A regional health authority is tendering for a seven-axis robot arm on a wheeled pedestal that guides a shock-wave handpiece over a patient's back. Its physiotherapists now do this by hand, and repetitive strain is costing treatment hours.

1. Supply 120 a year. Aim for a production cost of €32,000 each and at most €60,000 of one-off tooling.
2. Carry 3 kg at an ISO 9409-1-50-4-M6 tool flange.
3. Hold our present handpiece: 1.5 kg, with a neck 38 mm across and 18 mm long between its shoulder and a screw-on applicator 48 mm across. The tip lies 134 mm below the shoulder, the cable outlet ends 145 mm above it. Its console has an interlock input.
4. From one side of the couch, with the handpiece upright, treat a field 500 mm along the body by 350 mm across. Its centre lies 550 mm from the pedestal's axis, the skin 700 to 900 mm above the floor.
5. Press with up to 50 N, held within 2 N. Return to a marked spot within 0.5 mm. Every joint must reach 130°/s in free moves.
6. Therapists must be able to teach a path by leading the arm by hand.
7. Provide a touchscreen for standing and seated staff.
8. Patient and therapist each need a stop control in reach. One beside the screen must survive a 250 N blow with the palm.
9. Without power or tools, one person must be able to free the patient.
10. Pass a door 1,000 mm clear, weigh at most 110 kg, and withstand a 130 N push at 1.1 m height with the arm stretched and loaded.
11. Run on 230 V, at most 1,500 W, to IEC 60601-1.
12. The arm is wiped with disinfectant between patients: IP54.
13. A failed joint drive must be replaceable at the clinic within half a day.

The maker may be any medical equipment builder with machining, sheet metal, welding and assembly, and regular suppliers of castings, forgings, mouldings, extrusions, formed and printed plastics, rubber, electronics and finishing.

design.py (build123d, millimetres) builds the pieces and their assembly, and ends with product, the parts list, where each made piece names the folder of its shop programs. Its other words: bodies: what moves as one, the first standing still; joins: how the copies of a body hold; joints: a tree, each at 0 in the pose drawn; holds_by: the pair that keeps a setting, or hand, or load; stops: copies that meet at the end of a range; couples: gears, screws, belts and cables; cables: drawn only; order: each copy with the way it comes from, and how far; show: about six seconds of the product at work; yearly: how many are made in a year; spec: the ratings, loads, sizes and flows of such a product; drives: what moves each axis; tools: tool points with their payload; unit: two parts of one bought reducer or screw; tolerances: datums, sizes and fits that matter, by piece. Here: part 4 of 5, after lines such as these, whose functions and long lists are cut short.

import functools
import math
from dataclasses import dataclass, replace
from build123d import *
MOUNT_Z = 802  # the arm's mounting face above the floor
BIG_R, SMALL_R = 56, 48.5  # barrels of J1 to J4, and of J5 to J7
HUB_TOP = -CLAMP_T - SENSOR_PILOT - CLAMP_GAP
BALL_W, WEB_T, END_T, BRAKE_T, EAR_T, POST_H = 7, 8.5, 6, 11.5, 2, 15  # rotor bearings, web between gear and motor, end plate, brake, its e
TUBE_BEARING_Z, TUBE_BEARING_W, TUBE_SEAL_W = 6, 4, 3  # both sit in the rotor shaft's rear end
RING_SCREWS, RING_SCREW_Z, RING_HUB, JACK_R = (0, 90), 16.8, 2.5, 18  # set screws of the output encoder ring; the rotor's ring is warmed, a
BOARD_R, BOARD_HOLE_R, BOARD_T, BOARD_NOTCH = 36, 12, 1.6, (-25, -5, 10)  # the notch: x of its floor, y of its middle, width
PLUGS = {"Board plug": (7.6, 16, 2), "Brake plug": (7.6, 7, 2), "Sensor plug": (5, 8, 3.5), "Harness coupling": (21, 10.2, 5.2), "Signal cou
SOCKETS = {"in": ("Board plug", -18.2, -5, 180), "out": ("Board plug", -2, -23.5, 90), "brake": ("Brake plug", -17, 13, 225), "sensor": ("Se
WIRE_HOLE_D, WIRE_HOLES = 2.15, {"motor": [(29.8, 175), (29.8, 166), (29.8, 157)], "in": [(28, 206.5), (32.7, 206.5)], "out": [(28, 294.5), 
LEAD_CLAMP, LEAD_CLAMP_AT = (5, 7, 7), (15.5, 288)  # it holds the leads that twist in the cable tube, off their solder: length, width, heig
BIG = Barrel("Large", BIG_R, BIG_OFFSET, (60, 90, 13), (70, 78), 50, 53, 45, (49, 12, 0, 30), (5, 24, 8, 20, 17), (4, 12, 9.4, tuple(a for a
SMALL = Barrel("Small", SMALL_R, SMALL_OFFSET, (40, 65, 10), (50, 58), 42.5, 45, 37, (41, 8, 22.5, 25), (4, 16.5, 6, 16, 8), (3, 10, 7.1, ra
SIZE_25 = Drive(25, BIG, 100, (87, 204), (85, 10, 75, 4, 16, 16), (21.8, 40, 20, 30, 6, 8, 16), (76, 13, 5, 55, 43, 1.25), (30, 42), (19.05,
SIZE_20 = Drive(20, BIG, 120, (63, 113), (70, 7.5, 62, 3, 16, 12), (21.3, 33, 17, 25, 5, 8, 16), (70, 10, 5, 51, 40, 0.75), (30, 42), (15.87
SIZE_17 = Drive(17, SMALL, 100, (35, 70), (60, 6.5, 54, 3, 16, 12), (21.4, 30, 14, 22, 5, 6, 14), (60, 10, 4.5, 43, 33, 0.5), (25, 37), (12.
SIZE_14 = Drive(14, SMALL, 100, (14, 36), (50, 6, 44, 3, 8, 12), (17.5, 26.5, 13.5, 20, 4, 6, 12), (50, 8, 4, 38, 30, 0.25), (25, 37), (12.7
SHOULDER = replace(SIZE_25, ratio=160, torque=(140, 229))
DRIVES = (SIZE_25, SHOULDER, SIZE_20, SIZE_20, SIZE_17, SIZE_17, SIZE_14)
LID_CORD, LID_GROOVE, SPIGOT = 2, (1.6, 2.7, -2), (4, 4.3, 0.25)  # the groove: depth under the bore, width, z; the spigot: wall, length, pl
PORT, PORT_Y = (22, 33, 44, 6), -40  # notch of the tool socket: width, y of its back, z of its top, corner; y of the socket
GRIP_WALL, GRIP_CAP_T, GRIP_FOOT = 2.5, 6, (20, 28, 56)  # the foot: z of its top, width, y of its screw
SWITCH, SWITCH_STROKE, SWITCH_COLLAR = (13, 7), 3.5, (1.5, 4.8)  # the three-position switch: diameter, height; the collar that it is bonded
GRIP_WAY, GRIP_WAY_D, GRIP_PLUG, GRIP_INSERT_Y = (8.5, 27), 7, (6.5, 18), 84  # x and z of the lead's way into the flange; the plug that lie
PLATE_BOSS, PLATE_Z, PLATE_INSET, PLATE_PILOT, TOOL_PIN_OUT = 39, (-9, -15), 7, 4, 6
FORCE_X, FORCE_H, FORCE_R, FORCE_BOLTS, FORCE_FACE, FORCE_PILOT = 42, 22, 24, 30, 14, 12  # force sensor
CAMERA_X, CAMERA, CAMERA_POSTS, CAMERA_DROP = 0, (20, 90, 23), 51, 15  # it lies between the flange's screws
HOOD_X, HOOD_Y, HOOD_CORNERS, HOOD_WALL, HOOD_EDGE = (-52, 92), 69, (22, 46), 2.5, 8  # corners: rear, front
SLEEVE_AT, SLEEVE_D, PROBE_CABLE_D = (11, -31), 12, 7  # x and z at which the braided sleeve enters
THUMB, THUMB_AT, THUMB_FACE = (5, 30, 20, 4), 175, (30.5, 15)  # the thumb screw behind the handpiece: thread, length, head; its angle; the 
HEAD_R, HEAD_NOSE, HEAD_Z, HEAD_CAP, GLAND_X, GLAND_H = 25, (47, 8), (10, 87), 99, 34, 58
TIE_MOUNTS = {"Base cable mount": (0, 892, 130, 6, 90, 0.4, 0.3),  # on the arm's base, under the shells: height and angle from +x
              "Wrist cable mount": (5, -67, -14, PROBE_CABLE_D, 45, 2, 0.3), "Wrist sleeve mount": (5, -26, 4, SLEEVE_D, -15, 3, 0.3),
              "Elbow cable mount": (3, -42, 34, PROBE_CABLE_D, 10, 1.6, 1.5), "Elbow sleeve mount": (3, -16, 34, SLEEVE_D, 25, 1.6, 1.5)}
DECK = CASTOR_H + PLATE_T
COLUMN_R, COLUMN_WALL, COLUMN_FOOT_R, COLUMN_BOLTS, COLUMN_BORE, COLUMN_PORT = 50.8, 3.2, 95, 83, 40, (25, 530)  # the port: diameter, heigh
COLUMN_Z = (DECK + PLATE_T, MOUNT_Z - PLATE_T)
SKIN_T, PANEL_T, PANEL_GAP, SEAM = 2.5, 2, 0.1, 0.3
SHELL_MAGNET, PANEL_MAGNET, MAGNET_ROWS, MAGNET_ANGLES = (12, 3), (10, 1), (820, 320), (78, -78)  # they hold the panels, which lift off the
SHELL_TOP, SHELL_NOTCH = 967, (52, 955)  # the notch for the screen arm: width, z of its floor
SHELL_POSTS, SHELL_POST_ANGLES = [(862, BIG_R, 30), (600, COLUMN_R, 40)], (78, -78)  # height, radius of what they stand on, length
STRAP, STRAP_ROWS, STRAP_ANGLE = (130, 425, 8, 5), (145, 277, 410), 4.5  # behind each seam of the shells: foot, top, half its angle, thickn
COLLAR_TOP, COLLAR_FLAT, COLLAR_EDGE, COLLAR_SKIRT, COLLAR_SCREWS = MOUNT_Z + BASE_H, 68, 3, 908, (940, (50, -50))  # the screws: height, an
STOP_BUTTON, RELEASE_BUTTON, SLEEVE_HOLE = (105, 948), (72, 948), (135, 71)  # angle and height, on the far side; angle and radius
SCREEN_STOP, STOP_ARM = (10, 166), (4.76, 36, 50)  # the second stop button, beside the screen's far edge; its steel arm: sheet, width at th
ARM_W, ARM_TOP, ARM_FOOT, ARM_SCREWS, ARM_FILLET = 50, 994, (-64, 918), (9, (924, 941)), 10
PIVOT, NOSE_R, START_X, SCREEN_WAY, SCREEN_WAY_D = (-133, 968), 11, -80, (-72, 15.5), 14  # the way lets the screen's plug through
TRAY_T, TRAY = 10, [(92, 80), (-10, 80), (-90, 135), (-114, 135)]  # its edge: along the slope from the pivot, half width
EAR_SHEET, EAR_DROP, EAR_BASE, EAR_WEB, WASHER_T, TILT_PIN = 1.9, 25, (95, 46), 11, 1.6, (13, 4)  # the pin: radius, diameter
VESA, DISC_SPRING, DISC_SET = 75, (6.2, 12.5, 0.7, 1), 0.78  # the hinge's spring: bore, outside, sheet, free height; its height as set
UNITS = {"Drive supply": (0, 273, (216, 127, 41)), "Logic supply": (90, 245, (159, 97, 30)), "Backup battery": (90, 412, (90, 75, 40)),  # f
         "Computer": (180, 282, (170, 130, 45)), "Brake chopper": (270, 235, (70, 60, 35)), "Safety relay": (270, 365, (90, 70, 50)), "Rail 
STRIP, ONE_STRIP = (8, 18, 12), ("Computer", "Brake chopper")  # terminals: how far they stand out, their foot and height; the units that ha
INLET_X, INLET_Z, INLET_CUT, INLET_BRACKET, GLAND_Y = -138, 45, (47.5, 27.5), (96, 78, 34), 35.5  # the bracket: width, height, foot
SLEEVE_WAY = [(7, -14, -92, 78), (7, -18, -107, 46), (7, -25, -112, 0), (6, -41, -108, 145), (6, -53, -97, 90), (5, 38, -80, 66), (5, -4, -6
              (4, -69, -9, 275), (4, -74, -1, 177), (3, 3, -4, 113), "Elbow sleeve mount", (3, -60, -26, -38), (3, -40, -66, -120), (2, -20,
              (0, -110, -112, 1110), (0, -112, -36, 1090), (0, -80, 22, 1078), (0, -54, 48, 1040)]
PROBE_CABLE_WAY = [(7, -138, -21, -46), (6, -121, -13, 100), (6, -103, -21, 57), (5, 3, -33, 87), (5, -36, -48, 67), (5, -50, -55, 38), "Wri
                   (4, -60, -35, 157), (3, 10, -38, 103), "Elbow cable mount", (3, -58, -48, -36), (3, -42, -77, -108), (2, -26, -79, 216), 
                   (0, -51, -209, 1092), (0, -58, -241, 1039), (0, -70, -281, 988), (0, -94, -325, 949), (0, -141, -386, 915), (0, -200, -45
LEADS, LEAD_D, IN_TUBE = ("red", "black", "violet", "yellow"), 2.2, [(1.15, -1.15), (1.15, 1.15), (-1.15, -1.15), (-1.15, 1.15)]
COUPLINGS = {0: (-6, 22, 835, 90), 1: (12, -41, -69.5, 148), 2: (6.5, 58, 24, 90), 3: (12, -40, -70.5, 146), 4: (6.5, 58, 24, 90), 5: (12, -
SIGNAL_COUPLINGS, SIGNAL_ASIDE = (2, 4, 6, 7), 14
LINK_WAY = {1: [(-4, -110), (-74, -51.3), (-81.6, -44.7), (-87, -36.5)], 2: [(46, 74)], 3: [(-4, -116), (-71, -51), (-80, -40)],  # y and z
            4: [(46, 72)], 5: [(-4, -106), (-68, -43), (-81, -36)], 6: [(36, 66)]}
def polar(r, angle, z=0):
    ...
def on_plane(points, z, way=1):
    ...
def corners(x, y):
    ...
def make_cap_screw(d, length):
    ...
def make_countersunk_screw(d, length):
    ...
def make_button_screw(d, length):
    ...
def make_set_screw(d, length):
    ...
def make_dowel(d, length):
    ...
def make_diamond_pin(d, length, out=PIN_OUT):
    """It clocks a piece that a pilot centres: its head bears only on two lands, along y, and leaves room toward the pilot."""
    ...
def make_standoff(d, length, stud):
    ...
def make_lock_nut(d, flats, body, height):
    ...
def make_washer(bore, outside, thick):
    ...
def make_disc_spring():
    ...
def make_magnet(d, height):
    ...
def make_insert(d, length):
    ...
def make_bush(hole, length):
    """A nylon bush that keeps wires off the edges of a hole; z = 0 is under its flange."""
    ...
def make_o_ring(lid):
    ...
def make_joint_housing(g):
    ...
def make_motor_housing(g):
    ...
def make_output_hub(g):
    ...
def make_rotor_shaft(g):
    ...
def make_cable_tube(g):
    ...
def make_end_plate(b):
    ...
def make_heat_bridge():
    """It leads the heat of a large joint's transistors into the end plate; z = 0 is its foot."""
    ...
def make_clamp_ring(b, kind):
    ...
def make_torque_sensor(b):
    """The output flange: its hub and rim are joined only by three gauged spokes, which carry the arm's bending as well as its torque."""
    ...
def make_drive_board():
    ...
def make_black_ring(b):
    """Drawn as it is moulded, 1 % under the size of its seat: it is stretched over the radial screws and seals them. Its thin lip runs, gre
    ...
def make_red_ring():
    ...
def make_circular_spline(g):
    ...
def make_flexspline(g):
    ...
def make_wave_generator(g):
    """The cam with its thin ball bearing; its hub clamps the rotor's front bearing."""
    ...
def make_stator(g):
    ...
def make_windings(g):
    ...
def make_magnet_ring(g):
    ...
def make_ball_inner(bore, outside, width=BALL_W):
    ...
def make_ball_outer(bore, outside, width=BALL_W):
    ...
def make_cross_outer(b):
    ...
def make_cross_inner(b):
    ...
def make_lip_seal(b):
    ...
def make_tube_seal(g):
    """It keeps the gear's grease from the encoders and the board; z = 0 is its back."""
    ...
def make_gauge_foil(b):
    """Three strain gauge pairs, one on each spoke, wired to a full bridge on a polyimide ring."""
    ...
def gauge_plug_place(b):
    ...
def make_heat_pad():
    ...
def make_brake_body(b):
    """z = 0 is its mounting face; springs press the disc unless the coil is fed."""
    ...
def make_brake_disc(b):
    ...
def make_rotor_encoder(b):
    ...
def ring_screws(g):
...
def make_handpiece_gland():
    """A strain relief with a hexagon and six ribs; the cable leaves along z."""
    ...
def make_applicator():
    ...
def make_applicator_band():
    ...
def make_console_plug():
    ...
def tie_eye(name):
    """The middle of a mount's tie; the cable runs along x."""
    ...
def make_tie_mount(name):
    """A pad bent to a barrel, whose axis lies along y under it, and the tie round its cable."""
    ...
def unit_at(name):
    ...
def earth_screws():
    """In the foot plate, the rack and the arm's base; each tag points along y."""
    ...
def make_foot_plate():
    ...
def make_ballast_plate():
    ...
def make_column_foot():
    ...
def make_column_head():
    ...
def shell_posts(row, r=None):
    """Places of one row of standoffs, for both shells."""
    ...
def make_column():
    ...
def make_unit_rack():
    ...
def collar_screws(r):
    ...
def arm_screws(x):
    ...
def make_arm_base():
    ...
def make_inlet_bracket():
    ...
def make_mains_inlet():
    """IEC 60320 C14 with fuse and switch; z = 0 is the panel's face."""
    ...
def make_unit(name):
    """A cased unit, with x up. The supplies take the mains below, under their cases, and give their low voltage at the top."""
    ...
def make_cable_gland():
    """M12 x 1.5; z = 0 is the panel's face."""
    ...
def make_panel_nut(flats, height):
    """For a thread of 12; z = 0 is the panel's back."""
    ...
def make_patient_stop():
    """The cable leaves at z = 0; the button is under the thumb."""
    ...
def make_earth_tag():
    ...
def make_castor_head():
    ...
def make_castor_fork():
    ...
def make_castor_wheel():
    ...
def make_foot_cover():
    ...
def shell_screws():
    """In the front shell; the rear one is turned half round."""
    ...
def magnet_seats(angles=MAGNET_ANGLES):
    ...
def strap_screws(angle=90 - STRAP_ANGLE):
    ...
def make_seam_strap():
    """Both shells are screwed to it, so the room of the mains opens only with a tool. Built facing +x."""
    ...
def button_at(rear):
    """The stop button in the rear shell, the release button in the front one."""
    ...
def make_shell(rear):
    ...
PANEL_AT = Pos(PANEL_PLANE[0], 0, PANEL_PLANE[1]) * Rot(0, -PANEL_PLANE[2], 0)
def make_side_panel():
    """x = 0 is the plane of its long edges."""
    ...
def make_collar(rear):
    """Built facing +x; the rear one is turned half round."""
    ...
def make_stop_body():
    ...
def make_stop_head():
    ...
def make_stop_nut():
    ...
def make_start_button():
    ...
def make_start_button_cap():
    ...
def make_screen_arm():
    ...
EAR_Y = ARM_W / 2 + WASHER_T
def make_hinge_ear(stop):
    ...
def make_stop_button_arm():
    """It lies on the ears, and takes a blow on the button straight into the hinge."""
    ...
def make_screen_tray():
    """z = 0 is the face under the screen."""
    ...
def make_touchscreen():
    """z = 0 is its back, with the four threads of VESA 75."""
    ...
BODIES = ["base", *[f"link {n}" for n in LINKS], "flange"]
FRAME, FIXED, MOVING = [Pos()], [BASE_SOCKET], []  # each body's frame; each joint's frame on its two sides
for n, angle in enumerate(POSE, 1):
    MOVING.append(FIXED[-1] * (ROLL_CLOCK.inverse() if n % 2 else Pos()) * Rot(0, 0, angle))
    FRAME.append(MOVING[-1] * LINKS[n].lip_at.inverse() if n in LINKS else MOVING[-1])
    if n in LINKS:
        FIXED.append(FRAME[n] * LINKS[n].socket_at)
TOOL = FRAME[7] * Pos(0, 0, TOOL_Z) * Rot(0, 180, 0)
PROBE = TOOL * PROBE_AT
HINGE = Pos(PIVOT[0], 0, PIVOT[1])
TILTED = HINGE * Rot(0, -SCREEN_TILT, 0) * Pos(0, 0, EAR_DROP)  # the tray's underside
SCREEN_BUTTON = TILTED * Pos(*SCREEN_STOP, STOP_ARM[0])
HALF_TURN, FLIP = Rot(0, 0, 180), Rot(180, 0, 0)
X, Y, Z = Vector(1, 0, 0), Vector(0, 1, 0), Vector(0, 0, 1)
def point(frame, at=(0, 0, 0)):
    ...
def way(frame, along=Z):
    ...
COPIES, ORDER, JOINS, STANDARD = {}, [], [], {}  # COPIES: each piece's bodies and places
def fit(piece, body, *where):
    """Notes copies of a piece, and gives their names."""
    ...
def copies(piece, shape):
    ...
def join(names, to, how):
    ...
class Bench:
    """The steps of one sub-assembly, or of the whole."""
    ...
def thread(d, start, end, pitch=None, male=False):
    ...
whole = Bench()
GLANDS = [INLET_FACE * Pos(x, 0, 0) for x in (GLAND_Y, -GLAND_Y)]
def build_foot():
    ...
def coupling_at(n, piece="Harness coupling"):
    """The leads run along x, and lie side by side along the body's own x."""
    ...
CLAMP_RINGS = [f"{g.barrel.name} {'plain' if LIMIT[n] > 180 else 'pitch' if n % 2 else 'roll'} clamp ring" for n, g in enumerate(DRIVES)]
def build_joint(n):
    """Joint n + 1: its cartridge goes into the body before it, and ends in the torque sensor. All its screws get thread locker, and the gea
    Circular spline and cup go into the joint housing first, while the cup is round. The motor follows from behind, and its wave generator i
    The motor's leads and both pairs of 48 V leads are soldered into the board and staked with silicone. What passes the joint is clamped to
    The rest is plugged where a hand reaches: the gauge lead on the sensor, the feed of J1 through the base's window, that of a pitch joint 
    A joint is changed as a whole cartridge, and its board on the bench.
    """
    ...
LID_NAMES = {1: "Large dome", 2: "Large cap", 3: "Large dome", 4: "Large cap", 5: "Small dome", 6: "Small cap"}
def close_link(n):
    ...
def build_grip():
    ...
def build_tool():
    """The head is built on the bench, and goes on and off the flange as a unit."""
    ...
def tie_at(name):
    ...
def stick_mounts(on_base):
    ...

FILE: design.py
def build_covers():
    for turn, name in ((Pos(), "Front"), (HALF_TURN, "Rear")):
        whole.put(fit(f"{name} collar", "base", turn), turn, X, 100)
        whole.screw("Button screw", 4, 8, "base", turn, collar_screws(BIG_R + 3.05))
    bracket = Bench("screen arm")
    arm = bracket.put(fit("Screen arm", "base", Pos()), Pos())
    bracket.bush(SCREEN_WAY_D, 6, "base", Pos(*SCREEN_WAY, ARM_TOP), arm)  # the cables slide in it as the screen tilts
    bracket.put([copy for part in ("Start button", "Start button cap") for copy in fit(part, "base", Pos(START_X, 0, ARM_TOP))], Pos(), Z, 30)
    whole.take(bracket, Pos(), -X, 50)
    whole.screw("Cap screw", 5, 16, "base", Pos(), arm_screws(ARM_FOOT[0]))
    for row, (_, _, length) in enumerate(SHELL_POSTS):
        whole.standoff(3, length, "base", Pos(), shell_posts(row))
    flush = Pos(0, 0, -0.2)
    held, sunk = [], Pos(0, 0, -PANEL_MAGNET[1] - SHELL_MAGNET[1])  # a panel's magnets stand in the shells' holes, which so bear its weight
    for turn, name in ((Pos(), "Front"), (HALF_TURN, "Rear")):
        bench = Bench(f"{name.lower()} shell")
        shell = bench.put(fit(f"{name} shell", "base", turn), turn)
        for place in magnet_seats():
            held += bench.each("Shell magnet", "base", [turn * place * sunk])
            join(shell, held[-1:], "glue")
        button = turn * button_at(name == "Rear")
        if name == "Rear":
            bench.stop_button("base", button, SKIN_T + 0.6)
        else:
            bench.put(fit("Release button", "base", button) + fit("Release button cap", "base", button), button)
            bench.put(fit("Release button nut", "base", button * Pos(0, 0, -SKIN_T - 0.4)), button, -Z)
            for side in (90, -90):
                strap, seam = Bench(f"strap at {side}"), Rot(0, 0, side)
                strip = strap.put(fit("Seam strap", "base", seam), seam)
                join(strap.each("Strap insert", "base", [seam * place * Pos(0, 0, -SKIN_T - 0.2) for place in strap_screws(STRAP_ANGLE)]), strip, "press")
                bench.take(strap, seam, -X, 20)
            bench.screw("Countersunk screw", 3, 8, "base", turn, [place * flush for place in strap_screws()])
        whole.take(bench, turn, X, 170)
        whole.screw("Countersunk screw", 3, 8, "base", turn, [place * flush for place in shell_screws() + strap_screws() * (name == "Rear")])
    for side, name in ((1, "far"), (-1, "near")):
        bench, turn = Bench(f"{name} panel"), Rot(0, 0, 90 * side)
        panel = bench.put(fit("Side panel", "base", turn * PANEL_AT), turn)
        for magnet, (_, place) in zip(held, COPIES["Shell magnet"]):
            if place.position.Y * side > 0:
                mate = bench.put(fit("Panel magnet", "base", place * Pos(0, 0, SHELL_MAGNET[1])), place, -Z, 20)
                join(mate, panel, "glue")
                join(mate, [magnet], "magnet")
        whole.take(bench, turn, X, 100)


def build_screen():
    """Gives the pin that ends its tilt."""
    display, back, across = Bench("screen"), TILTED * Pos(0, 0, TRAY_T), HINGE * Rot(-90, 0, 0)
    display.put(fit("Touchscreen", "screen", back), back)
    display.put(fit("Screen tray", "screen", back), back, -Z)
    display.put(fit("Stop button arm", "screen", TILTED), back, -Z)
    display.stop_button("screen", SCREEN_BUTTON, STOP_ARM[0])
    for at, name in ((TILTED, "Stop ear"), (TILTED * HALF_TURN, "Hinge ear")):
        display.put(fit(name, "screen", at * Pos(0, EAR_Y, 0)), at, -Z)
    display.screw("Button screw", 4, 16, "screen", TILTED, on_plane(corners(VESA / 2, VESA / 2), -EAR_SHEET, -1))
    whole.put(fit("Friction washer", "base", across * Pos(0, 0, ARM_W / 2)), across, Z, 80)
    whole.put(fit("Friction washer", "base", across * Pos(0, 0, -EAR_Y)), across, -Z, 80)
    whole.take(display, back, Z, 60)
    ear = EAR_Y + EAR_SHEET
    whole.each("Hinge washer", "screen", [across * Pos(0, 0, -ear) * FLIP], 130)
    whole.screw("Button screw", 6, 70, "screen", across, on_plane([(0, 0)], -ear - WASHER_T, -1), 150)
    for piece, z in (("Disc spring", ear), ("Hinge washer", ear + DISC_SET), ("Lock nut", ear + DISC_SET + WASHER_T)):  # 660 N on both friction washers hold 2.2 N m
        whole.each(piece, "screen", [across * Pos(0, 0, z)], 130)
    pin = whole.dowel(TILT_PIN[1], "base", HINGE, [Pos(0, ARM_W / 2, TILT_PIN[0]) * Rot(-90, 0, 0)], ["Screen arm-1"])
    ORDER[-1] = {"put": pin, "path": [way(HINGE, Y * 70), way(TILTED, -Z * 100)]}  # from behind, past the stop button
    return pin


build_foot()
UNITS_OF = [build_joint(n) for n in range(len(DRIVES))]
for n in LINKS:
    close_link(n)
build_grip()
build_tool()
stick_mounts(on_base=True)
build_covers()
TILT_STOP = build_screen()
stick_mounts(on_base=False)
CONSOLE_PLUG, INTERLOCK_PLUG = [Pos(x, -620, 9) * Rot(0, 0, 60) * Rot(0, 90, 0) for x in (-330, -375)]
PATIENT_STOP = Pos(-420, 110, 14) * Rot(0, 0, 135) * Rot(0, 90, 0)
for piece, place in (("Console plug", CONSOLE_PLUG), ("Interlock plug", INTERLOCK_PLUG), ("Patient stop switch", PATIENT_STOP)):
    whole.put(fit(piece, "base", place), Pos())


# ---------------------------------------------------------------- cables
CABLES = []


def stop(number, frame, at=(0, 0, 0), along=None):
    return [BODIES[number], point(frame, at), None if along is None else way(frame, Vector(along).normalized())]


def cable(d, colour, *stops):
    """Where a stop has no direction, the cable runs on evenly between its neighbours."""
    through = []
    for before, here, after in zip([stops[0], *stops], stops, [*stops[1:], stops[-1]]):
        legs = [(Vector(b[1]) - Vector(a[1])).normalized() for a, b in ((before, here), (here, after)) if a is not b]
        through.append([*here[:2], here[2] or way(Pos(), sum(legs, Vector()).normalized())])
    CABLES.append({"d": d, "finish": f"{colour} rubber", "through": through})


def board_frame(n):
    return FIXED[n] * Pos(0, 0, DRIVES[n].board) * FLIP


def on_board(n, at, along=None):
    return stop(n, board_frame(n), at, along)


def mouth(n, which, aside=0, out=0, up=0, along=(-1, 0, 0)):
    """At a plug of a joint's board, or so far in front of it."""
    length, _, height = PLUGS[SOCKETS[which][0]]
    return stop(n, board_frame(n) * socket_place(which), (length / 2 + out, aside, height / 2 + 0.2 + up), along)


def soldered(n, which, k, top, along):
    return on_board(n, polar(*WIRE_HOLES[which][k], BOARD_T * top), along)


def lane(n, k):
    """The x of lead k in body n: the 48 V at the poles of its coupling, the other two beside it."""
    beside = SIGNAL_ASIDE if n in SIGNAL_COUPLINGS else 7.5
    return COUPLINGS[n][0] + (-2.5, 2.5, 1.2 - beside, -1.2 - beside)[k]


def in_link(n, k, y, z):
    """Round a pitch joint's cartridge the leads keep their distance from its axis."""
    x = lane(n, k)
    return stop(n, FRAME[n], (x, y, -math.sqrt(z**2 - x**2) if n % 2 else z))


def into_board(n, k):
    """The last turn of a lead that feeds a joint: from under the board or through its notch in a pitch joint, from behind in a roll joint."""
    if k < 2:
        return [soldered(n, "in", k, False, Z) if n % 2 else soldered(n, "in", k, True, -Z)]
    aside = 2.3 * (2.5 - k)
    return [mouth(n, "in", aside, 10.5, -7, Z) if n % 2 else mouth(n, "in", aside, 8, 10, -Z), mouth(n, "in", aside)]


def through_joint(n, k):
    """From the board through the cable tube to the torque sensor's bore."""
    x, y = IN_TUBE[k]
    if k < 2:
        eye = [stop(n, board_frame(n) * lead_clamp_place(), (out, (2 * k - 1) * IN_TUBE[0][0], LEAD_CLAMP[2]), -X) for out in (LEAD_CLAMP[0] / 2, -LEAD_CLAMP[0] / 2)]
        over = on_board(n, polar(WIRE_HOLES["out"][k][0] - 7, 295, BOARD_T + LEAD_CLAMP[2]), polar(-1, 300))
        start = [soldered(n, "out", k, True, Z), *[over] * k, *eye]
    else:
        start = [mouth(n, "out", 2.3 * (k - 2.5), along=(1, 0, 0.25))]
    return [*start, on_board(n, (x, y, 0), -Z), stop(n + 1, MOVING[n], (y, x, HUB_TOP + 2) if n % 2 else (x, -y, HUB_TOP + 2), Z)]


def coupled(n, k, end):
    piece = "Harness coupling" if k < 2 else "Signal coupling"
    length, _, height = PLUGS[piece]
    return stop(n, coupling_at(n, piece), (end * length / 2, (-2.5, 2.5, 1.2, -1.2)[k], height / 2), X)


def lead(n, k, before, after):
    """Lead k through body n, parted at its coupling if it has one."""
    parted = k < 2 or n in SIGNAL_COUPLINGS
    for run in ([*before, coupled(n, k, -1)], [coupled(n, k, 1), *after]) if parted else ([*before, stop(n, coupling_at(n), (0, lane(n, k) - COUPLINGS[n][0], 2), X), *after],):
        cable(LEAD_D, LEADS[k], *run)


def terminal(name, y, end, along):
    """At a unit's upper or lower strip."""
    out, foot, tall = STRIP
    return stop(0, unit_at(name), (end * (UNITS[name][2][0] / 2 + out), y, foot + tall / 2), X * end * along)


def reaches(name, y, end=1):
    return terminal(name, y, end, -1)


def leaves(name, y, end=1):
    return terminal(name, y, end, 1)


def on_foot(*points):
    return [stop(0, Pos(), at) for at in points]


def round_column(*points):
    """Each is a radius, an angle and a height."""
    return on_foot(*[polar(*at) for at in points])


def down_column(*angles):
    """Between the frame and the shells, from under the collar to above the rack."""
    return round_column(*[(r, angle, z) for angle, (r, z) in zip(angles, ((77, 885), (81, MOUNT_Z), (74, 700), (76, 570))[-len(angles):])])


def wire_arm():
    for k, colour in enumerate(LEADS):
        aside, port = 2.3 * (k - 1.5), COLUMN_PORT[1]
        source, angle = (leaves("Computer", aside), 180) if colour == "violet" else (leaves("Safety relay", aside), 270)
        way_in = [stop(0, Rot(0, 0, angle), (r, -aside, z), along) for r, z, along in ((81, port - 30, Z), (COLUMN_R, port, -X), (15, port + 35, Z))]
        lead(0, k, [source, *way_in, *on_foot((lane(0, k), 15, COLUMN_Z[1]))], into_board(0, k))
        for n in LINKS:
            stops = [in_link(n, k, y, z) for y, z in LINK_WAY[n]]
            lead(n, k, through_joint(n - 1, k) + stops[:n % 2], stops[n % 2:] + into_board(n, k))
    for n, g in enumerate(DRIVES):
        b, back, rim = g.barrel, FIXED[n] * Pos(0, 0, g.plate_back), g.motor[0] / 2 - 2
        r, _, d = b.leads
        for k, (dx, dy, _) in enumerate(polar(0.6 * d, angle) for angle in (60, 180, 300)):
            x = dx - r
            start = stop(n, FIXED[n], (x, dy, g.stack_back - g.motor[2]), -Z) if rim > r else stop(n, FIXED[n], (-rim, 1.7 * dy, g.stack_back - 2.2), -X)
            cable(d, "orange", start, stop(n, back, (x, dy, END_T), -Z), stop(n, back, (x, dy, -1), -Z), soldered(n, "motor", k, False, Z))
        for k in (0, 1):
            cable(1, "blue", stop(n, back, polar(b.brake[0], 169 - 3 * k, -3), polar(1, 169, -1)), on_board(n, (-28.7 + 1.2 * k, -1.2, 0), Z), on_board(n, (-25.5 + k, 3.5 - k, 6)), mouth(n, "brake", 1.5 * k - 0.75))
        beside, (length, _, height) = (0, -3.2) if n % 2 else (3.2, 0), PLUGS["Sensor plug"]
        cable(1.2, "white", stop(n + 1, MOVING[n] * gauge_plug_place(b), (length / 2, 0, height / 2), X), stop(n + 1, MOVING[n], (*beside, -2), -Z),
              on_board(n, (3.2, 0, 1), Z), on_board(n, polar(14, 322, 7)), mouth(n, "sensor"))
    # From J7: supply and CAN to the tool socket, the control lead and the keypad's wires to the grip
    at, plug = FRAME[7], FRAME[7] * GRIP_PLUG_AT
    for k in range(3):
        lead(7, k, [*through_joint(6, k), stop(7, at, (0.7 * lane(7, k), 6, 15))], [stop(7, at, (1.8 - 1.8 * k, PORT_Y + 2, PORT[2] - 8), (0, -0.3, 1))])
    cable(LEAD_D, LEADS[3], *through_joint(6, 3), stop(7, at, (2, 14, 20)), stop(7, plug, (0, 1, 0), Z))
    cable(1.2, "black", mouth(6, "sensor", 2, along=X), on_board(6, polar(14, 330, 7)), on_board(6, (0, 3.2, 1), -Z), stop(7, at, (0, -3.2, -2), Z), stop(7, at, (1, 14, 25)), stop(7, plug, (0, -1, 0), Z))
    into_grip = lambda x, y: [stop(7, plug, (x, y, z), Z) for z in (GRIP_PLUG[1], GRIP_PLUG[1] + 11)]
    cable(1.6, "black", *into_grip(-1, 1.6), stop(7, at, (4.5, 73, 8)), stop(7, at, (4, 71, -32)), *[stop(7, at * GRIP_TOP, (2, 0, h), Z) for h in (-1, GRIP_CAP_T)])
    for side, seat in zip((1, -1), switch_seats()):
        cable(1.6, "white", *into_grip(side - 0.5, -0.6), stop(7, at, (3 + 2 * side, 80, 14)), *[stop(7, at * seat, (SWITCH[0] / 2 + x, 0, 3), -X) for x in (10, 0)])

def wire_foot():
    z, rear = DECK + INLET_Z, INLET_X + 24
    mains = lambda name, y: stop(0, unit_at(name), (-UNITS[name][2][0] / 2 - 4.5, y, sum(STRIP[1:])), -Z)
    cable(6.5, "black", stop(0, Pos(), (rear, 5, z), X), *on_foot((-88, 40, z), (-78, 95, z), (-42, 124, z)), mains("Logic supply", -12))
    cable(6.5, "black", stop(0, Pos(), (rear, -5, z), X), *on_foot((-88, -40, z), (-72, -90, z), (0, -118, z), (85, -98, z), (130, -42, z)), mains("Drive supply", 12))
    on_plate, on_rack, on_base = [stop(0, place, (0, 15, 2.5), -Y) for place in earth_screws()]
    cable(2.6, "green", stop(0, Pos(), (rear, -16, z - 6), X), *on_foot((-90, -30, z - 12), (-80, -58, DECK + 10)), on_plate)
    cable(2.6, "green", stop(0, Pos(), (rear, 16, z - 6), X), *on_foot((-75, 16, z - 7)), on_rack)
    cable(2.6, "green", stop(0, Pos(), (rear, 16, z + 6), X), *on_foot((-98, 60, z + 14), (-80, 74, 260), (-70, 68, 420)), *round_column((70, 160, 560), (70, 205, 700), (80, 232, MOUNT_Z)), on_base)
    cable(3.4, "red", leaves("Drive supply", 0), reaches("Rail fuse", 0, -1))
    cable(3.4, "red", leaves("Rail fuse", 0), *round_column((84, 340, 482), (88, 305, 474)), reaches("Safety relay", -19))
    cable(3.4, "black", leaves("Drive supply", 22), *round_column((88, 330, 444), (90, 305, 459)), reaches("Safety relay", -15))
    for k, colour in enumerate(LEADS[:2]):
        cable(2.6, colour, leaves("Brake chopper", 6 * k - 3), reaches("Safety relay", 6 * k - 3, -1))
        cable(2.6, colour, leaves("Logic supply", 6 * k - 3), reaches("Backup battery", 6 * k - 3, -1))
    cable(2.1, "grey", leaves("Drive supply", 26), *round_column((88, 328, 436), (90, 305, 452)), reaches("Safety relay", -12))
    cable(4, "grey", leaves("Backup battery", -18), *round_column((84, 125, 492), (86, 155, 450)), reaches("Computer", 22))
    cable(4, "grey", leaves("Backup battery", 18), *round_column((84, 55, 500), (82, 0, 505), (84, 305, 490)), reaches("Safety relay", -8.5))
    cable(4, "grey", leaves("Computer", -22), *round_column((88, 212, 435), (90, 236, 452)), reaches("Safety relay", 19))
    # The stop, start and release buttons, the patient's switch and the console's interlock
    side, release = HALF_TURN * button_at(True), button_at(False)
    cable(4, "yellow", stop(0, side, (8, 0, -15), X), *down_column(114, 120, 150, 215), *round_column((84, 252, 480)), reaches("Safety relay", 9))
    for k in (-1, 1):
        cable(1.4, "grey", stop(0, release, (6, k, -16), X), *down_column(66 + k, 60 + k, 10 + k, 310 + k), *round_column((90, 282 + k, 480)), reaches("Safety relay", 0.75 * k - 5.5))
        cable(1.4, "grey", *[stop(0, Pos(), (START_X, k, h), -Z) for h in (ARM_TOP - 20, SHELL_NOTCH[1])], *round_column((78, 184 - k, 925)), *down_column(200 - k, 205 - k, 235 - k, 250 - k),
              reaches("Safety relay", 6 + 0.75 * k))
    for gland, end, side in zip(GLANDS, (stop(0, PATIENT_STOP, along=-Z), stop(0, INTERLOCK_PLUG, (0, 0, 66), Z)), (1, -1)):
        floor = [(-330, 45, 5), (-255, 36, 90)] if side > 0 else [(-322, -480, 3), (-325, -300, 3), (-315, -130, 5), (-255, -50, 90)]
        over = round_column((88, 160, 470), (88, 220, 485)) if side > 0 else []
        cable(5, "yellow" if side > 0 else "grey", end, *on_foot(*floor), *[stop(0, gland, (0, 0, h), -Z) for h in (19, -8)], *on_foot((-105, 62 * side, z + 14), (-74, 80 * side, 260), (-68, 70 * side, 400)),
              *over, *round_column((90, 240, 462 + 8 * side)), reaches("Safety relay", 14.5 - 2 * side))
    # The screen's two cables hang in a loop below its arm, from which they are drawn as it tilts
    back = TILTED * Pos(0, 0, TRAY_T)
    on_screen = lambda at, along=None: ["screen", point(back, at), along and way(back, along)]
    through_arm = lambda dy: [stop(0, Pos(0, dy, 0), (*SCREEN_WAY, h), -Z) for h in (ARM_TOP, SHELL_NOTCH[1] - 10)]
    loop = lambda r: round_column((r, 172, 760), (r, 200, 712), (r, 222, 745), (r, 200, 775), (r + 7, 178, 720))
    cable(5, "black", on_screen((65, 30, 0), -Z), *through_arm(-2.5), *round_column((77, 168, 880), (81, 165, MOUNT_Z)), *loop(66), *down_column(172), reaches("Computer", 8))
    cable(4, "yellow", on_screen((*SCREEN_STOP, STOP_ARM[0] - TRAY_T - 20), -Z), on_screen((25, 120, -44)), on_screen((58, 55, -18)), *through_arm(2.7), *round_column((77, 162, 880), (81, 158, MOUNT_Z)), *loop(60),
          *down_column(225), *round_column((84, 246, 484)), reaches("Safety relay", 11))
    cable(6, "black", stop(0, Pos(), polar(SLEEVE_HOLE[1], SLEEVE_HOLE[0], SHELL_TOP - 10), -Z), *stations(["Base cable mount"]), *down_column(135, 145, 160), reaches("Computer", 15))


def stations(row):
    for station in row:
        if station in TIE_MOUNTS:
            yield stop(TIE_MOUNTS[station][0], tie_at(station) * tie_eye(station), along=-X)
        else:
            yield stop(station[0], FRAME[station[0]], station[1:])


def wire_outside():
    x, z = SLEEVE_AT
    entry = polar(SLEEVE_HOLE[1], SLEEVE_HOLE[0], COLLAR_TOP)
    cable(SLEEVE_D, "#dfe1ee", stop(7, TOOL, (x, 12 - HOOD_Y, z), -Y), stop(7, TOOL, (x, -HOOD_Y - 2, z), -Y), *stations(SLEEVE_WAY), stop(0, Pos(), entry, -Z), stop(0, Pos(0, 0, SHELL_TOP - 10 - COLLAR_TOP), entry, -Z))
    cable(3, "black", stop(7, TOOL * Pos(FORCE_X, 0, 0), polar(FORCE_R, 250, z + 3), polar(1, 250)), stop(7, TOOL, (x + 2, 12 - HOOD_Y, z), -Y))
    cable(3, "black", stop(7, TOOL, (CAMERA_X + CAMERA[0] / 2, -31, z - 8), (1, -1, 0)), stop(7, TOOL, (x + 4, -44, z - 4), -Y), stop(7, TOOL, (x - 1, 12 - HOOD_Y, z), -Y))
    cable(PROBE_CABLE_D, "#b4b0aa", stop(7, PROBE, (GLAND_X, 0, HEAD_Z[1]), Z), stop(7, PROBE, (GLAND_X, 0, HEAD_Z[1] + GLAND_H), Z), *stations(PROBE_CABLE_WAY), stop(0, CONSOLE_PLUG, (0, 0, 66), -Z))


wire_arm()
wire_foot()
wire_outside()

if __name__ == "__main__":
    assembly = Compound(children=[
        *copies("Foot plate", make_foot_plate()),  # Foot plate
        *copies("Ballast plate", make_ballast_plate()),  # Ballast plate
        *copies("Castor head", make_castor_head()),  # Castor head
        *copies("Castor fork", make_castor_fork()),  # Castor fork
        *copies("Castor wheel", make_castor_wheel()),  # Castor wheel
        *copies("Castor nut", make_lock_nut(10, 16, 8.4, 11.4)),  # Castor nut
        *copies("Column", make_column()),  # Column
        *copies("Column foot", make_column_foot()),  # Column foot
        *copies("Unit rack", make_unit_rack()),  # Unit rack
        *copies("Column head", make_column_head()),  # Column head
        *copies("Drive supply", make_unit("Drive supply")),  # Drive supply
        *copies("Computer", make_unit("Computer")),  # Computer
        *copies("Logic supply", make_unit("Logic supply")),  # Logic supply
        *copies("Backup battery", make_unit("Backup battery")),  # Backup battery
        *copies("Safety relay", make_unit("Safety relay")),  # Safety relay
        *copies("Brake chopper", make_unit("Brake chopper")),  # Brake chopper
        *copies("Rail fuse", make_unit("Rail fuse")),  # Rail fuse
        *copies("Inlet bracket", make_inlet_bracket()),  # Inlet bracket
        *copies("Mains inlet", make_mains_inlet()),  # Mains inlet
        *copies("Cable gland", make_cable_gland()),  # Cable gland
        *copies("Gland nut", make_panel_nut(16, 4.5)),  # Gland nut
        *copies("Earth tag", make_earth_tag()),  # Earth tag
        *copies("Lock washer", make_washer(4.3, 8, 0.5)),  # Lock washer
        *copies("Foot cover", make_foot_cover()),  # Foot cover
        *copies("Arm base", make_arm_base()),  # Arm base
        *copies("Rotor shaft 25", make_rotor_shaft(SIZE_25)),  # Rotor shaft 25
        *copies("Magnet ring 25", make_magnet_ring(SIZE_25)),  # Magnet ring 25
        *copies("Bearing 30x42 inner ring", make_ball_inner(30, 42)),  # Bearing 30x42 inner ring
        *copies("Bearing 30x42 outer ring", make_ball_outer(30, 42)),  # Bearing 30x42 outer ring
        *copies("Output hub 25", make_output_hub(SIZE_25)),  # Output hub 25
        *copies("Cable tube 25", make_cable_tube(SIZE_25)),  # Cable tube 25
        *copies("Flexspline 25 i100", make_flexspline(SIZE_25)),  # Flexspline 25 i100
        *copies("Large output bearing inner ring", make_cross_inner(BIG)),  # Large output bearing inner ring
        *copies("Large output bearing outer ring", make_cross_outer(BIG)),  # Large output bearing outer ring
        *copies("Drive board", make_drive_board()),  # Drive board
        *copies("Read head", make_read_head()),  # Read head
        *copies("Board plug", make_plug(*PLUGS["Board plug"])),  # Board plug
        *copies("Brake plug", make_plug(*PLUGS["Brake plug"])),  # Brake plug
        *copies("Lead clamp", make_lead_clamp()),  # Lead clamp
        *copies("Sensor plug", make_plug(*PLUGS["Sensor plug"])),  # Sensor plug
        *copies("Harness coupling", make_plug(*PLUGS["Harness coupling"])),  # Harness coupling
        *copies("Signal coupling", make_plug(*PLUGS["Signal coupling"])),  # Signal coupling
        *copies("Heat bridge", make_heat_bridge()),  # Heat bridge
        *copies("Heat pad", make_heat_pad()),  # Heat pad
        *copies("Joint housing 25", make_joint_housing(SIZE_25)),  # Joint housing 25
        *copies("Motor housing 25", make_motor_housing(SIZE_25)),  # Motor housing 25
        *copies("Stator 25", make_stator(SIZE_25)),  # Stator 25
        *copies("Windings 25", make_windings(SIZE_25)),  # Windings 25
        *copies("Large end plate", make_end_plate(BIG)),  # Large end plate
        *copies("Wave generator 25 i100", make_wave_generator(SIZE_25)),  # Wave generator 25 i100
        *copies("Circular spline 25 i100", make_circular_spline(SIZE_25)),  # Circular spline 25 i100
        *copies("Large brake", make_brake_body(BIG)),  # Large brake
        *copies("Large brake disc", make_brake_disc(BIG)),  # Large brake disc
        *copies("Large rotor encoder ring", make_rotor_encoder(BIG)),  # Large rotor encoder ring
        *copies("Output encoder ring 25", make_output_encoder(SIZE_25)),  # Output encoder ring 25
        *copies("Large roll clamp ring", make_clamp_ring(BIG, "roll")),  # Large roll clamp ring
        *copies("Large lip seal", make_lip_seal(BIG)),  # Large lip seal
        *copies("Large torque sensor", make_torque_sensor(BIG)),  # Large torque sensor
        *copies("Large gauge foil", make_gauge_foil(BIG)),  # Large gauge foil
        *copies("Link 1", make_link(1)),  # Link 1
        *copies("Large black ring", make_black_ring(BIG)),  # Large black ring
        *copies("Flexspline 25 i160", make_flexspline(SHOULDER)),  # Flexspline 25 i160
        *copies("Wave generator 25 i160", make_wave_generator(SHOULDER)),  # Wave generator 25 i160
        *copies("Circular spline 25 i160", make_circular_spline(SHOULDER)),  # Circular spline 25 i160
        *copies("Large pitch clamp ring", make_clamp_ring(BIG, "pitch")),  # Large pitch clamp ring
        *copies("Link 2", make_link(2)),  # Link 2
        *copies("Rotor shaft 20", make_rotor_shaft(SIZE_20)),  # Rotor shaft 20
        *copies("Magnet ring 20", make_magnet_ring(SIZE_20)),  # Magnet ring 20
        *copies("Output hub 20", make_output_hub(SIZE_20)),  # Output hub 20
        *copies("Cable tube 20", make_cable_tube(SIZE_20)),  # Cable tube 20
        *copies("Flexspline 20 i120", make_flexspline(SIZE_20)),  # Flexspline 20 i120
        *copies("Joint housing 20", make_joint_housing(SIZE_20)),  # Joint housing 20
        *copies("Motor housing 20", make_motor_housing(SIZE_20)),  # Motor housing 20
        *copies("Stator 20", make_stator(SIZE_20)),  # Stator 20
        *copies("Windings 20", make_windings(SIZE_20)),  # Windings 20
        *copies("Wave generator 20 i120", make_wave_generator(SIZE_20)),  # Wave generator 20 i120
        *copies("Circular spline 20 i120", make_circular_spline(SIZE_20)),  # Circular spline 20 i120
        *copies("Output encoder ring 20", make_output_encoder(SIZE_20)),  # Output encoder ring 20
        *copies("Link 3", make_link(3)),  # Link 3
        *copies("Link 4", make_link(4)),  # Link 4
        *copies("Rotor shaft 17", make_rotor_shaft(SIZE_17)),  # Rotor shaft 17
        *copies("Magnet ring 17", make_magnet_ring(SIZE_17)),  # Magnet ring 17
        *copies("Bearing 25x37 inner ring", make_ball_inner(25, 37)),  # Bearing 25x37 inner ring
        *copies("Bearing 25x37 outer ring", make_ball_outer(25, 37)),  # Bearing 25x37 outer ring
        *copies("Bearing 17x23 inner ring", make_ball_inner(17, 23, TUBE_BEARING_W)),  # Bearing 17x23 inner ring
        *copies("Bearing 17x23 outer ring", make_ball_outer(17, 23, TUBE_BEARING_W)),  # Bearing 17x23 outer ring
        *copies("Tube seal 17", make_tube_seal(SIZE_25)),  # Tube seal 17
        *copies("Bearing 15x21 inner ring", make_ball_inner(15, 21, TUBE_BEARING_W)),  # Bearing 15x21 inner ring
        *copies("Bearing 15x21 outer ring", make_ball_outer(15, 21, TUBE_BEARING_W)),  # Bearing 15x21 outer ring
        *copies("Tube seal 15", make_tube_seal(SIZE_20)),  # Tube seal 15
        *copies("Bearing 12x18 inner ring", make_ball_inner(12, 18, TUBE_BEARING_W)),  # Bearing 12x18 inner ring
        *copies("Bearing 12x18 outer ring", make_ball_outer(12, 18, TUBE_BEARING_W)),  # Bearing 12x18 outer ring
        *copies("Tube seal 12", make_tube_seal(SIZE_17)),  # Tube seal 12
        *copies("Output hub 17", make_output_hub(SIZE_17)),  # Output hub 17
        *copies("Cable tube 17", make_cable_tube(SIZE_17)),  # Cable tube 17
        *copies("Flexspline 17 i100", make_flexspline(SIZE_17)),  # Flexspline 17 i100
        *copies("Small output bearing inner ring", make_cross_inner(SMALL)),  # Small output bearing inner ring
        *copies("Small output bearing outer ring", make_cross_outer(SMALL)),  # Small output bearing outer ring
        *copies("Joint housing 17", make_joint_housing(SIZE_17)),  # Joint housing 17
        *copies("Motor housing 17", make_motor_housing(SIZE_17)),  # Motor housing 17
        *copies("Stator 17", make_stator(SIZE_17)),  # Stator 17
        *copies("Windings 17", make_windings(SIZE_17)),  # Windings 17
        *copies("Small end plate", make_end_plate(SMALL)),  # Small end plate
        *copies("Wave generator 17 i100", make_wave_generator(SIZE_17)),  # Wave generator 17 i100
        *copies("Circular spline 17 i100", make_circular_spline(SIZE_17)),  # Circular spline 17 i100
        *copies("Small brake", make_brake_body(SMALL)),  # Small brake
        *copies("Small brake disc", make_brake_disc(SMALL)),  # Small brake disc
        *copies("Small rotor encoder ring", make_rotor_encoder(SMALL)),  # Small rotor encoder ring
        *copies("Output encoder ring 17", make_output_encoder(SIZE_17)),  # Output encoder ring 17
        *copies("Small roll clamp ring", make_clamp_ring(SMALL, "roll")),  # Small roll clamp ring
        *copies("Small lip seal", make_lip_seal(SMALL)),  # Small lip seal
        *copies("Small torque sensor", make_torque_sensor(SMALL)),  # Small torque sensor
        *copies("Small gauge foil", make_gauge_foil(SMALL)),  # Small gauge foil
        *copies("Link 5", make_link(5)),  # Link 5
        *copies("Small black ring", make_black_ring(SMALL)),  # Small black ring
        *copies("Small pitch clamp ring", make_clamp_ring(SMALL, "pitch")),  # Small pitch clamp ring
        *copies("Link 6", make_link(6)),  # Link 6
        *copies("Red ring", make_red_ring()),  # Red ring
        *copies("Rotor shaft 14", make_rotor_shaft(SIZE_14)),  # Rotor shaft 14
        *copies("Magnet ring 14", make_magnet_ring(SIZE_14)),  # Magnet ring 14
        *copies("Output hub 14", make_output_hub(SIZE_14)),  # Output hub 14
        *copies("Cable tube 14", make_cable_tube(SIZE_14)),  # Cable tube 14
        *copies("Flexspline 14 i100", make_flexspline(SIZE_14)),  # Flexspline 14 i100
        *copies("Joint housing 14", make_joint_housing(SIZE_14)),  # Joint housing 14
        *copies("Motor housing 14", make_motor_housing(SIZE_14)),  # Motor housing 14
        *copies("Stator 14", make_stator(SIZE_14)),  # Stator 14
        *copies("Windings 14", make_windings(SIZE_14)),  # Windings 14
        *copies("Wave generator 14 i100", make_wave_generator(SIZE_14)),  # Wave generator 14 i100
        *copies("Circular spline 14 i100", make_circular_spline(SIZE_14)),  # Circular spline 14 i100
        *copies("Output encoder ring 14", make_output_encoder(SIZE_14)),  # Output encoder ring 14
        *copies("Small plain clamp ring", make_clamp_ring(SMALL, "plain")),  # Small plain clamp ring
        *copies("Flange", make_flange()),  # Flange
        *copies("Large dome", make_lid(1)),  # Large dome
        *copies("Large dome O-ring", make_o_ring(LINKS[1].lid)),  # Large dome O-ring
        *copies("Large cap", make_lid(2)),  # Large cap
        *copies("Large cap O-ring", make_o_ring(LINKS[2].lid)),  # Large cap O-ring
        *copies("Small dome", make_lid(5)),  # Small dome
        *copies("Small dome O-ring", make_o_ring(LINKS[5].lid)),  # Small dome O-ring
        *copies("Small cap", make_lid(6)),  # Small cap
        *copies("Small cap O-ring", make_o_ring(LINKS[6].lid)),  # Small cap O-ring
        *copies("Tool socket", make_tool_socket()),  # Tool socket
        *copies("Grip plug", make_grip_plug()),  # Grip plug
        *copies("Grip", make_grip()),  # Grip
        *copies("Threaded insert", make_insert(4, 6)),  # Threaded insert
        *copies("Enabling switch", make_key_switch()),  # Enabling switch
        *copies("Left enabling key", make_enabling_key(1)),  # Left enabling key
        *copies("Right enabling key", make_enabling_key(-1)),  # Right enabling key
        *copies("Grip cap", make_grip_cap()),  # Grip cap
        *copies("Keypad", make_keypad()),  # Keypad
        *copies("Tool plate", make_tool_plate()),  # Tool plate
        *copies("Upper hood", make_upper_hood()),  # Upper hood
        *copies("Sleeve anchor", make_sleeve_anchor()),  # Sleeve anchor
        *copies("Force sensor", make_force_sensor()),  # Force sensor
        *copies("Depth camera", make_camera()),  # Depth camera
        *copies("Lower hood", make_lower_hood()),  # Lower hood
        *copies("Offset bracket", make_offset_bracket()),  # Offset bracket
        *copies("Handpiece body", make_handpiece_body()),  # Handpiece body
        *copies("Handpiece sleeve", make_handpiece_sleeve()),  # Handpiece sleeve
        *copies("Handpiece cap", make_handpiece_cap()),  # Handpiece cap
        *copies("Handpiece display", make_handpiece_display()),  # Handpiece display
        *copies("Handpiece gland", make_handpiece_gland()),  # Handpiece gland
        *copies("Lock collar", make_lock_collar()),  # Lock collar
        *copies("Thumb screw", make_thumb_screw()),  # Thumb screw
        *copies("Applicator", make_applicator()),  # Applicator
        *copies("Applicator band", make_applicator_band()),  # Applicator band
        *copies("Base cable mount", make_tie_mount("Base cable mount")),  # Base cable mount
        *copies("Front collar", make_collar(rear=False)),  # Front collar
        *copies("Rear collar", make_collar(rear=True)),  # Rear collar
        *copies("Screen arm", make_screen_arm()),  # Screen arm
        *copies("Start button", make_start_button()),  # Start button
        *copies("Start button cap", make_start_button_cap()),  # Start button cap
        *copies("Release button", make_start_button()),  # Release button
        *copies("Release button cap", make_start_button_cap()),  # Release button cap
        *copies("Release button nut", make_panel_nut(14, 2.5)),  # Release button nut
        *copies("Front shell", make_shell(rear=False)),  # Front shell
        *copies("Seam strap", make_seam_strap()),  # Seam strap
        *copies("Strap insert", make_insert(3, 4)),  # Strap insert
        *copies("Shell magnet", make_magnet(*SHELL_MAGNET)),  # Shell magnet
        *copies("Rear shell", make_shell(rear=True)),  # Rear shell
        *copies("Stop button body", make_stop_body()),  # Stop button body
        *copies("Stop button head", make_stop_head()),  # Stop button head
        *copies("Stop button nut", make_stop_nut()),  # Stop button nut
        *copies("Side panel", make_side_panel()),  # Side panel
        *copies("Panel magnet", make_magnet(*PANEL_MAGNET)),  # Panel magnet
        *copies("Touchscreen", make_touchscreen()),  # Touchscreen
        *copies("Screen tray", make_screen_tray()),  # Screen tray
        *copies("Stop button arm", make_stop_button_arm()),  # Stop button arm
        *copies("Stop ear", make_hinge_ear(stop=True)),  # Stop ear
        *copies("Hinge ear", make_hinge_ear(stop=False)),  # Hinge ear
        *copies("Friction washer", make_washer(6.4, 18, WASHER_T)),  # Friction washer
        *copies("Hinge washer", make_washer(6.4, 12, WASHER_T)),  # Hinge washer
        *copies("Disc spring", make_disc_spring()),  # Disc spring
        *copies("Lock nut", make_lock_nut(6, 10, 5.2, 7)),  # Lock nut
        *copies("Wrist cable mount", make_tie_mount("Wrist cable mount")),  # Wrist cable mount
        *copies("Wrist sleeve mount", make_tie_mount("Wrist sleeve mount")),  # Wrist sleeve mount
        *copies("Elbow cable mount", make_tie_mount("Elbow cable mount")),  # Elbow cable mount
        *copies("Elbow sleeve mount", make_tie_mount("Elbow sleeve mount")),  # Elbow sleeve mount
        *copies("Console plug", make_console_plug()),  # Console plug
        *copies("Interlock plug", make_console_plug()),  # Interlock plug
        *copies("Patient stop switch", make_patient_stop()),  # Patient stop switch
        *copies("Button screw M3x6", make_button_screw(3, 6)),  # Button screw M3x6
        *copies("Button screw M3x8", make_button_screw(3, 8)),  # Button screw M3x8
        *copies("Button screw M4x8", make_button_screw(4, 8)),  # Button screw M4x8
        *copies("Button screw M4x10", make_button_screw(4, 10)),  # Button screw M4x10
        *copies("Button screw M4x16", make_button_screw(4, 16)),  # Button screw M4x16
        *copies("Button screw M4x22", make_button_screw(4, 22)),  # Button screw M4x22
        *copies("Button screw M6x70", make_button_screw(6, 70)),  # Button screw M6x70
        *copies("Cable bush 5x7", make_bush(5, 7)),  # Cable bush 5x7
        *copies("Cable bush 7x7", make_bush(7, 7)),  # Cable bush 7x7
        *copies("Cable bush 14x6", make_bush(14, 6)),  # Cable bush 14x6
        *copies("Cable bush 15x2", make_bush(15, 2)),  # Cable bush 15x2
        *copies("Cable bush 20x9", make_bush(20, 9)),  # Cable bush 20x9
        *copies("Cable bush 25x6", make_bush(25, 6)),  # Cable bush 25x6
        *copies("Cap screw M2.5x10", make_cap_screw(2.5, 10)),  # Cap screw M2.5x10
        *copies("Cap screw M2.5x12", make_cap_screw(2.5, 12)),  # Cap screw M2.5x12
        *copies("Cap screw M3x12", make_cap_screw(3, 12)),  # Cap screw M3x12
        *copies("Cap screw M3x16", make_cap_screw(3, 16)),  # Cap screw M3x16
        *copies("Cap screw M3x35", make_cap_screw(3, 35)),  # Cap screw M3x35
        *copies("Cap screw M3x40", make_cap_screw(3, 40)),  # Cap screw M3x40
        *copies("Cap screw M4x8", make_cap_screw(4, 8)),  # Cap screw M4x8
        *copies("Cap screw M4x10", make_cap_screw(4, 10)),  # Cap screw M4x10
        *copies("Cap screw M4x12", make_cap_screw(4, 12)),  # Cap screw M4x12
        *copies("Cap screw M4x14", make_cap_screw(4, 14)),  # Cap screw M4x14
        *copies("Cap screw M4x16", make_cap_screw(4, 16)),  # Cap screw M4x16
        *copies("Cap screw M4x25", make_cap_screw(4, 25)),  # Cap screw M4x25
        *copies("Cap screw M5x14", make_cap_screw(5, 14)),  # Cap screw M5x14
        *copies("Cap screw M5x16", make_cap_screw(5, 16)),  # Cap screw M5x16
        *copies("Cap screw M5x20", make_cap_screw(5, 20)),  # Cap screw M5x20
        *copies("Cap screw M6x16", make_cap_screw(6, 16)),  # Cap screw M6x16
        *copies("Cap screw M6x20", make_cap_screw(6, 20)),  # Cap screw M6x20
        *copies("Cap screw M8x25", make_cap_screw(8, 25)),  # Cap screw M8x25
        *copies("Cap screw M8x35", make_cap_screw(8, 35)),  # Cap screw M8x35
        *copies("Countersunk screw M3x8", make_countersunk_screw(3, 8)),  # Countersunk screw M3x8
        *copies("Countersunk screw M3x10", make_countersunk_screw(3, 10)),  # Countersunk screw M3x10
        *copies("Countersunk screw M3x25", make_countersunk_screw(3, 25)),  # Countersunk screw M3x25
        *copies("Countersunk screw M3x30", make_countersunk_screw(3, 30)),  # Countersunk screw M3x30
        *copies("Countersunk screw M4x12", make_countersunk_screw(4, 12)),  # Countersunk screw M4x12
        *copies("Dowel 3x10", make_dowel(3, 10)),  # Dowel 3x10
        *copies("Dowel 4x12", make_dowel(4, 12)),  # Dowel 4x12
        *copies("Diamond pin 3x10", make_diamond_pin(3, 10)),  # Diamond pin 3x10
        *copies("Diamond pin 4x12", make_diamond_pin(4, 12)),  # Diamond pin 4x12
        *copies("Diamond pin 6x16", make_diamond_pin(6, 16, TOOL_PIN_OUT)),  # Diamond pin 6x16
        *copies("Set screw M2x2.5", make_set_screw(2, 2.5)),  # Set screw M2x2.5
        *copies("Set screw M6x5", make_set_screw(6, 5)),  # Set screw M6x5
        *copies("Standoff M3x15", make_standoff(3, 15, 6)),  # Standoff M3x15
        *copies("Standoff M3x30", make_standoff(3, 30, 6)),  # Standoff M3x30
        *copies("Standoff M3x40", make_standoff(3, 40, 6)),  # Standoff M3x40
    ])


def made(piece, material, finish):
    return {piece: {"folder": piece.lower().replace(" ", "_"), "material": material, "finish": finish}}


def bought(name, material, parts, **more):
    """A unit and its parts, each with its finish and grams."""
    return {piece: {"bought": name, "material": material, "finish": finish, "grams": grams, **more} for piece, (finish, grams) in parts.items()}


WHITE, GREY, DARK = "#f2f2ef paint", "#7b8790 paint", "#34383b paint"
GEAR_GRAMS = {25: (210, 84, 126), 20: (130, 56, 84), 17: (80, 36, 50), 14: (50, 20, 30)}  # circular spline, flexspline, wave generator
GEAR_LIMIT = {25: 140, 20: 64, 17: 51, 14: 14}  # N m that it may carry on average
MOTOR_GRAMS = {25: (150, 125, 100), 20: (100, 90, 72), 17: (68, 70, 54), 14: (52, 24, 32)}  # stack, windings, magnet ring
PIECES = dict(STANDARD)

for g in dict.fromkeys(DRIVES):
    size, (spline, cup, cam), (stack, copper, magnets) = g.size, GEAR_GRAMS[g.size], MOTOR_GRAMS[g.size]
    PIECES |= made(f"Joint housing {size}", "aluminium 6061-T6", "aluminium") | made(f"Motor housing {size}", "aluminium 6061-T6", "aluminium") | made(f"Output hub {size}", "aluminium 7075-T6", "aluminium")
    PIECES |= made(f"Rotor shaft {size}", "alloy steel 42CrMo4", "steel") | made(f"Cable tube {size}", "steel C45", "steel")
    PIECES |= bought(f"strain wave reducer, hollow cup component set, high torque, size {size}, {g.ratio}:1, {GEAR_LIMIT[g.size]} N m average, {g.torque[1]} N m peak", "steel",
                     {f"Circular spline {g.gear}": ("steel", spline), f"Flexspline {g.gear}": ("steel", cup), f"Wave generator {g.gear}": ("steel", cam)})
    PIECES |= bought(f"frameless torque motor {g.motor[0]} x {g.motor[1]}, 48 V, {g.motor[5]} N m rated, {3 * g.motor[5]} N m peak, 4000 rpm", "steel",
                     {f"Stator {size}": ("blackened steel", stack), f"Windings {size}": ("copper", copper), f"Magnet ring {size}": ("nickel", magnets)})
    PIECES |= bought(f"magnetic encoder ring, absolute, 19 bit, on a hub of bore {g.stub} with two set screws", "steel", {f"Output encoder ring {size}": ("blackened steel", 9)},
                     threads=[thread(2, point(p), point(p, (0, 0, -RING_HUB))) for p in ring_screws(g)])
    PIECES |= bought("rotary shaft seal {} x {} x 3, FKM".format(*g.tube_bearing), "rubber FKM", {f"Tube seal {g.tube[2]}": ("black rubber", 1)})
for b, (outer, inner, brake) in ((BIG, (173, 127, 110)), (SMALL, (85, 62, 70))):
    PIECES |= made(f"{b.name} end plate", "aluminium 6061-T6", "aluminium")
    PIECES |= made(f"{b.name} torque sensor", "aluminium 7075-T6", "aluminium") | made(f"{b.name} black ring", "rubber EPDM", "black rubber")
    PIECES |= bought("crossed roller bearing {} x {} x {}".format(*b.cross), "steel", {f"{b.name} output bearing outer ring": ("steel", outer), f"{b.name} output bearing inner ring": ("steel", inner)})
    PIECES |= bought("rotary shaft seal {} x {} x 4, NBR".format(*b.seal), "rubber NBR", {f"{b.name} lip seal": ("black rubber", 4)})
    PIECES |= bought(f"strain gauge full bridge on polyimide, 1000 ohm, {2 * b.rim} across", "polyimide", {f"{b.name} gauge foil": ("#c8801e plastic", 1)})
    PIECES |= bought(f"spring-applied brake, thin, 24 V 6 W, {b.brake[1]} N m", "steel", {f"{b.name} brake": ("zinc steel", brake), f"{b.name} brake disc": ("blackened steel", brake // 5)})
    PIECES |= bought(f"magnetic encoder ring, absolute, 17 bit, bore {b.rear[0] - 3.5} H7, with jacking holes", "steel", {f"{b.name} rotor encoder ring": ("blackened steel", 18)})
for sizes, number, width, grams in (((30, 42), 6806, 7, 24), ((17, 23), 6703, 4, 4), ((15, 21), 6702, 4, 3.5), ((12, 18), 6701, 4, 3)):
    name = "Bearing {}x{}".format(*sizes)
    PIECES |= bought("thin section ball bearing {}, {} x {} x {}, sealed".format(number, *sizes, width), "steel", {f"{name} inner ring": ("steel", round(0.4 * grams, 1)), f"{name} outer ring": ("steel", round(0.6 * grams, 1))})
PIECES |= {f"Bearing 25x37 {part} ring": {"bought": "BEARING 6805"} for part in ("inner", "outer")}
for name in CLAMP_RINGS:
    PIECES |= made(name, "aluminium 7075-T6", "aluminium")
for n, name in LID_NAMES.items():
    PIECES |= made(f"Link {n}", "aluminium A356", WHITE) | made(name, "PA12", WHITE)
    PIECES[f"{name} O-ring"] = {"bought": f"ORING {2 * (LINKS[n].lid.opening - LID_CORD):g}x{LID_CORD}"}
for piece, material, finish in (
        ("Drive board", "FR4", "green"), ("Heat bridge", "aluminium 6061-T6", "aluminium"), ("Red ring", "aluminium 6061-T6", "#c8281e paint"), ("Flange", "aluminium 6061-T6", WHITE), ("Grip", "PA12", WHITE), ("Grip cap", "PA12", WHITE),
        ("Left enabling key", "rubber NBR", "black rubber"), ("Right enabling key", "rubber NBR", "black rubber"), ("Tool plate", "aluminium 6061-T6", "aluminium"),
        ("Upper hood", "PA12", WHITE), ("Lower hood", "PA12", WHITE), ("Offset bracket", "aluminium 6061-T6", "aluminium"), ("Lock collar", "aluminium 6061-T6", "aluminium"),
        *[(piece, "mild steel S235", DARK) for piece in ("Foot plate", "Ballast plate", "Column", "Column foot", "Column head", "Unit rack")], ("Arm base", "aluminium A356", "aluminium"),
        *[(piece, "stainless steel 304", "stainless steel") for piece in ("Inlet bracket", "Hinge ear", "Stop ear")],
        *[(piece, "ABS V0", "#f2f2ef plastic") for piece in ("Foot cover", "Front shell", "Rear shell")], ("Side panel", "ABS V0", "#4c5054 plastic"),
        ("Front collar", "PA12", GREY), ("Rear collar", "PA12", GREY), ("Screen arm", "aluminium 6061-T6", DARK), ("Screen tray", "PETG", WHITE),
        ("Stop button arm", "mild steel S235", WHITE), ("Seam strap", "PA12", "white plastic")):
    PIECES |= made(piece, material, finish)
for piece, name in (("Threaded insert", "INSERT M4x6"), ("Strap insert", "INSERT M3x4"), ("Lock nut", "ISO7040 M6"), ("Castor nut", "ISO7040 M10"), ("Hinge washer", "ISO7089 M6"),
                    ("Shell magnet", "MAGNET {}x{}".format(*SHELL_MAGNET)), ("Panel magnet", "MAGNET {}x{}".format(*PANEL_MAGNET))):
    PIECES[piece] = {"bought": name}
PIECES |= bought("plastic washer M6, 6.4 x 18 x 1.6, wide, nylon", "pa66", {"Friction washer": ("white plastic", 0.4)})
PIECES |= bought("disc spring DIN 2093 A, 12.5 x 6.2 x 0.7, 660 N", "spring steel", {"Disc spring": ("blackened steel", 0.5)}, flexible=True)
PIECES |= bought("toothed lock washer M4, DIN 6797 A, 4.3 x 8 x 0.5", "zinc steel", {"Lock washer": ("zinc steel", 0.2)})
PIECES |= bought("magnetic encoder read head, SPI, 3.3 V", "plastic", {"Read head": ("black plastic", 0.1)})
PIECES |= bought("keyed and latched wire-to-board plug and socket, Molex Pico-Lock 504050-0891, 8 poles of 2.5 A", "pa66", {"Board plug": ("black plastic", 0.6)})
PIECES |= bought("keyed and latched wire-to-board plug and socket, Molex Pico-Lock 504050-0291, 2 poles of 3.5 A", "pa66", {"Brake plug": ("black plastic", 0.2)})
PIECES |= bought("self-adhesive locking wire clamp for two leads of 2.2, nylon", "pa66", {"Lead clamp": ("white plastic", 0.2)})
PIECES |= bought("keyed and latched wire-to-board plug and socket, 6 poles of 1 A", "pa66", {"Sensor plug": ("white plastic", 0.3)})
PIECES |= bought("keyed in-line plug and socket, Amass XT30U, 2 poles of 15 A, 30 A for a minute, tied shut", "pa66", {"Harness coupling": ("#e0c020 plastic", 2)})
PIECES |= bought("keyed and latched in-line plug and socket, Molex Micro-Fit 3.0, 8 poles of 5 A", "pa66", {"Signal coupling": ("black plastic", 4)})
PIECES |= bought("knurled thumb screw DIN 653 M5 x 30 with cone point, stainless", "stainless steel 304", {"Thumb screw": ("stainless steel", 14)},
                 threads=[thread(THUMB[0], (0, 0, THUMB[1]), (0, 0, 0.3 * THUMB[0]), male=True)])
PIECES |= bought("round keyed in-line plug and socket, 6 poles of 1 A", "pa66", {"Grip plug": ("black plastic", 1.5)})
PIECES |= bought("self-adhesive thermal gap pad, 3 W/mK, 1 thick as pressed", "silicone", {"Heat pad": ("grey rubber", 1)})
PIECES |= bought("circular connector M8, 4 pins, panel socket with cap, 60 V 4 A, its lead with a 3 A fuse", "pa66", {"Tool socket": ("black plastic", 5)}, threads=[thread(8, (0, 0, 0), (0, 0, -8), 1, True)])
PIECES |= bought("three-position enabling switch, off-on-off, two channels, 24 V 1 A, with leads, IEC 60947-5-8", "pa66", {"Enabling switch": ("black plastic", 4)})
PIECES |= bought("self-adhesive membrane keypad, 6 keys on a resistor ladder, 3.3 V", "pet", {"Keypad": ("black plastic", 3)})
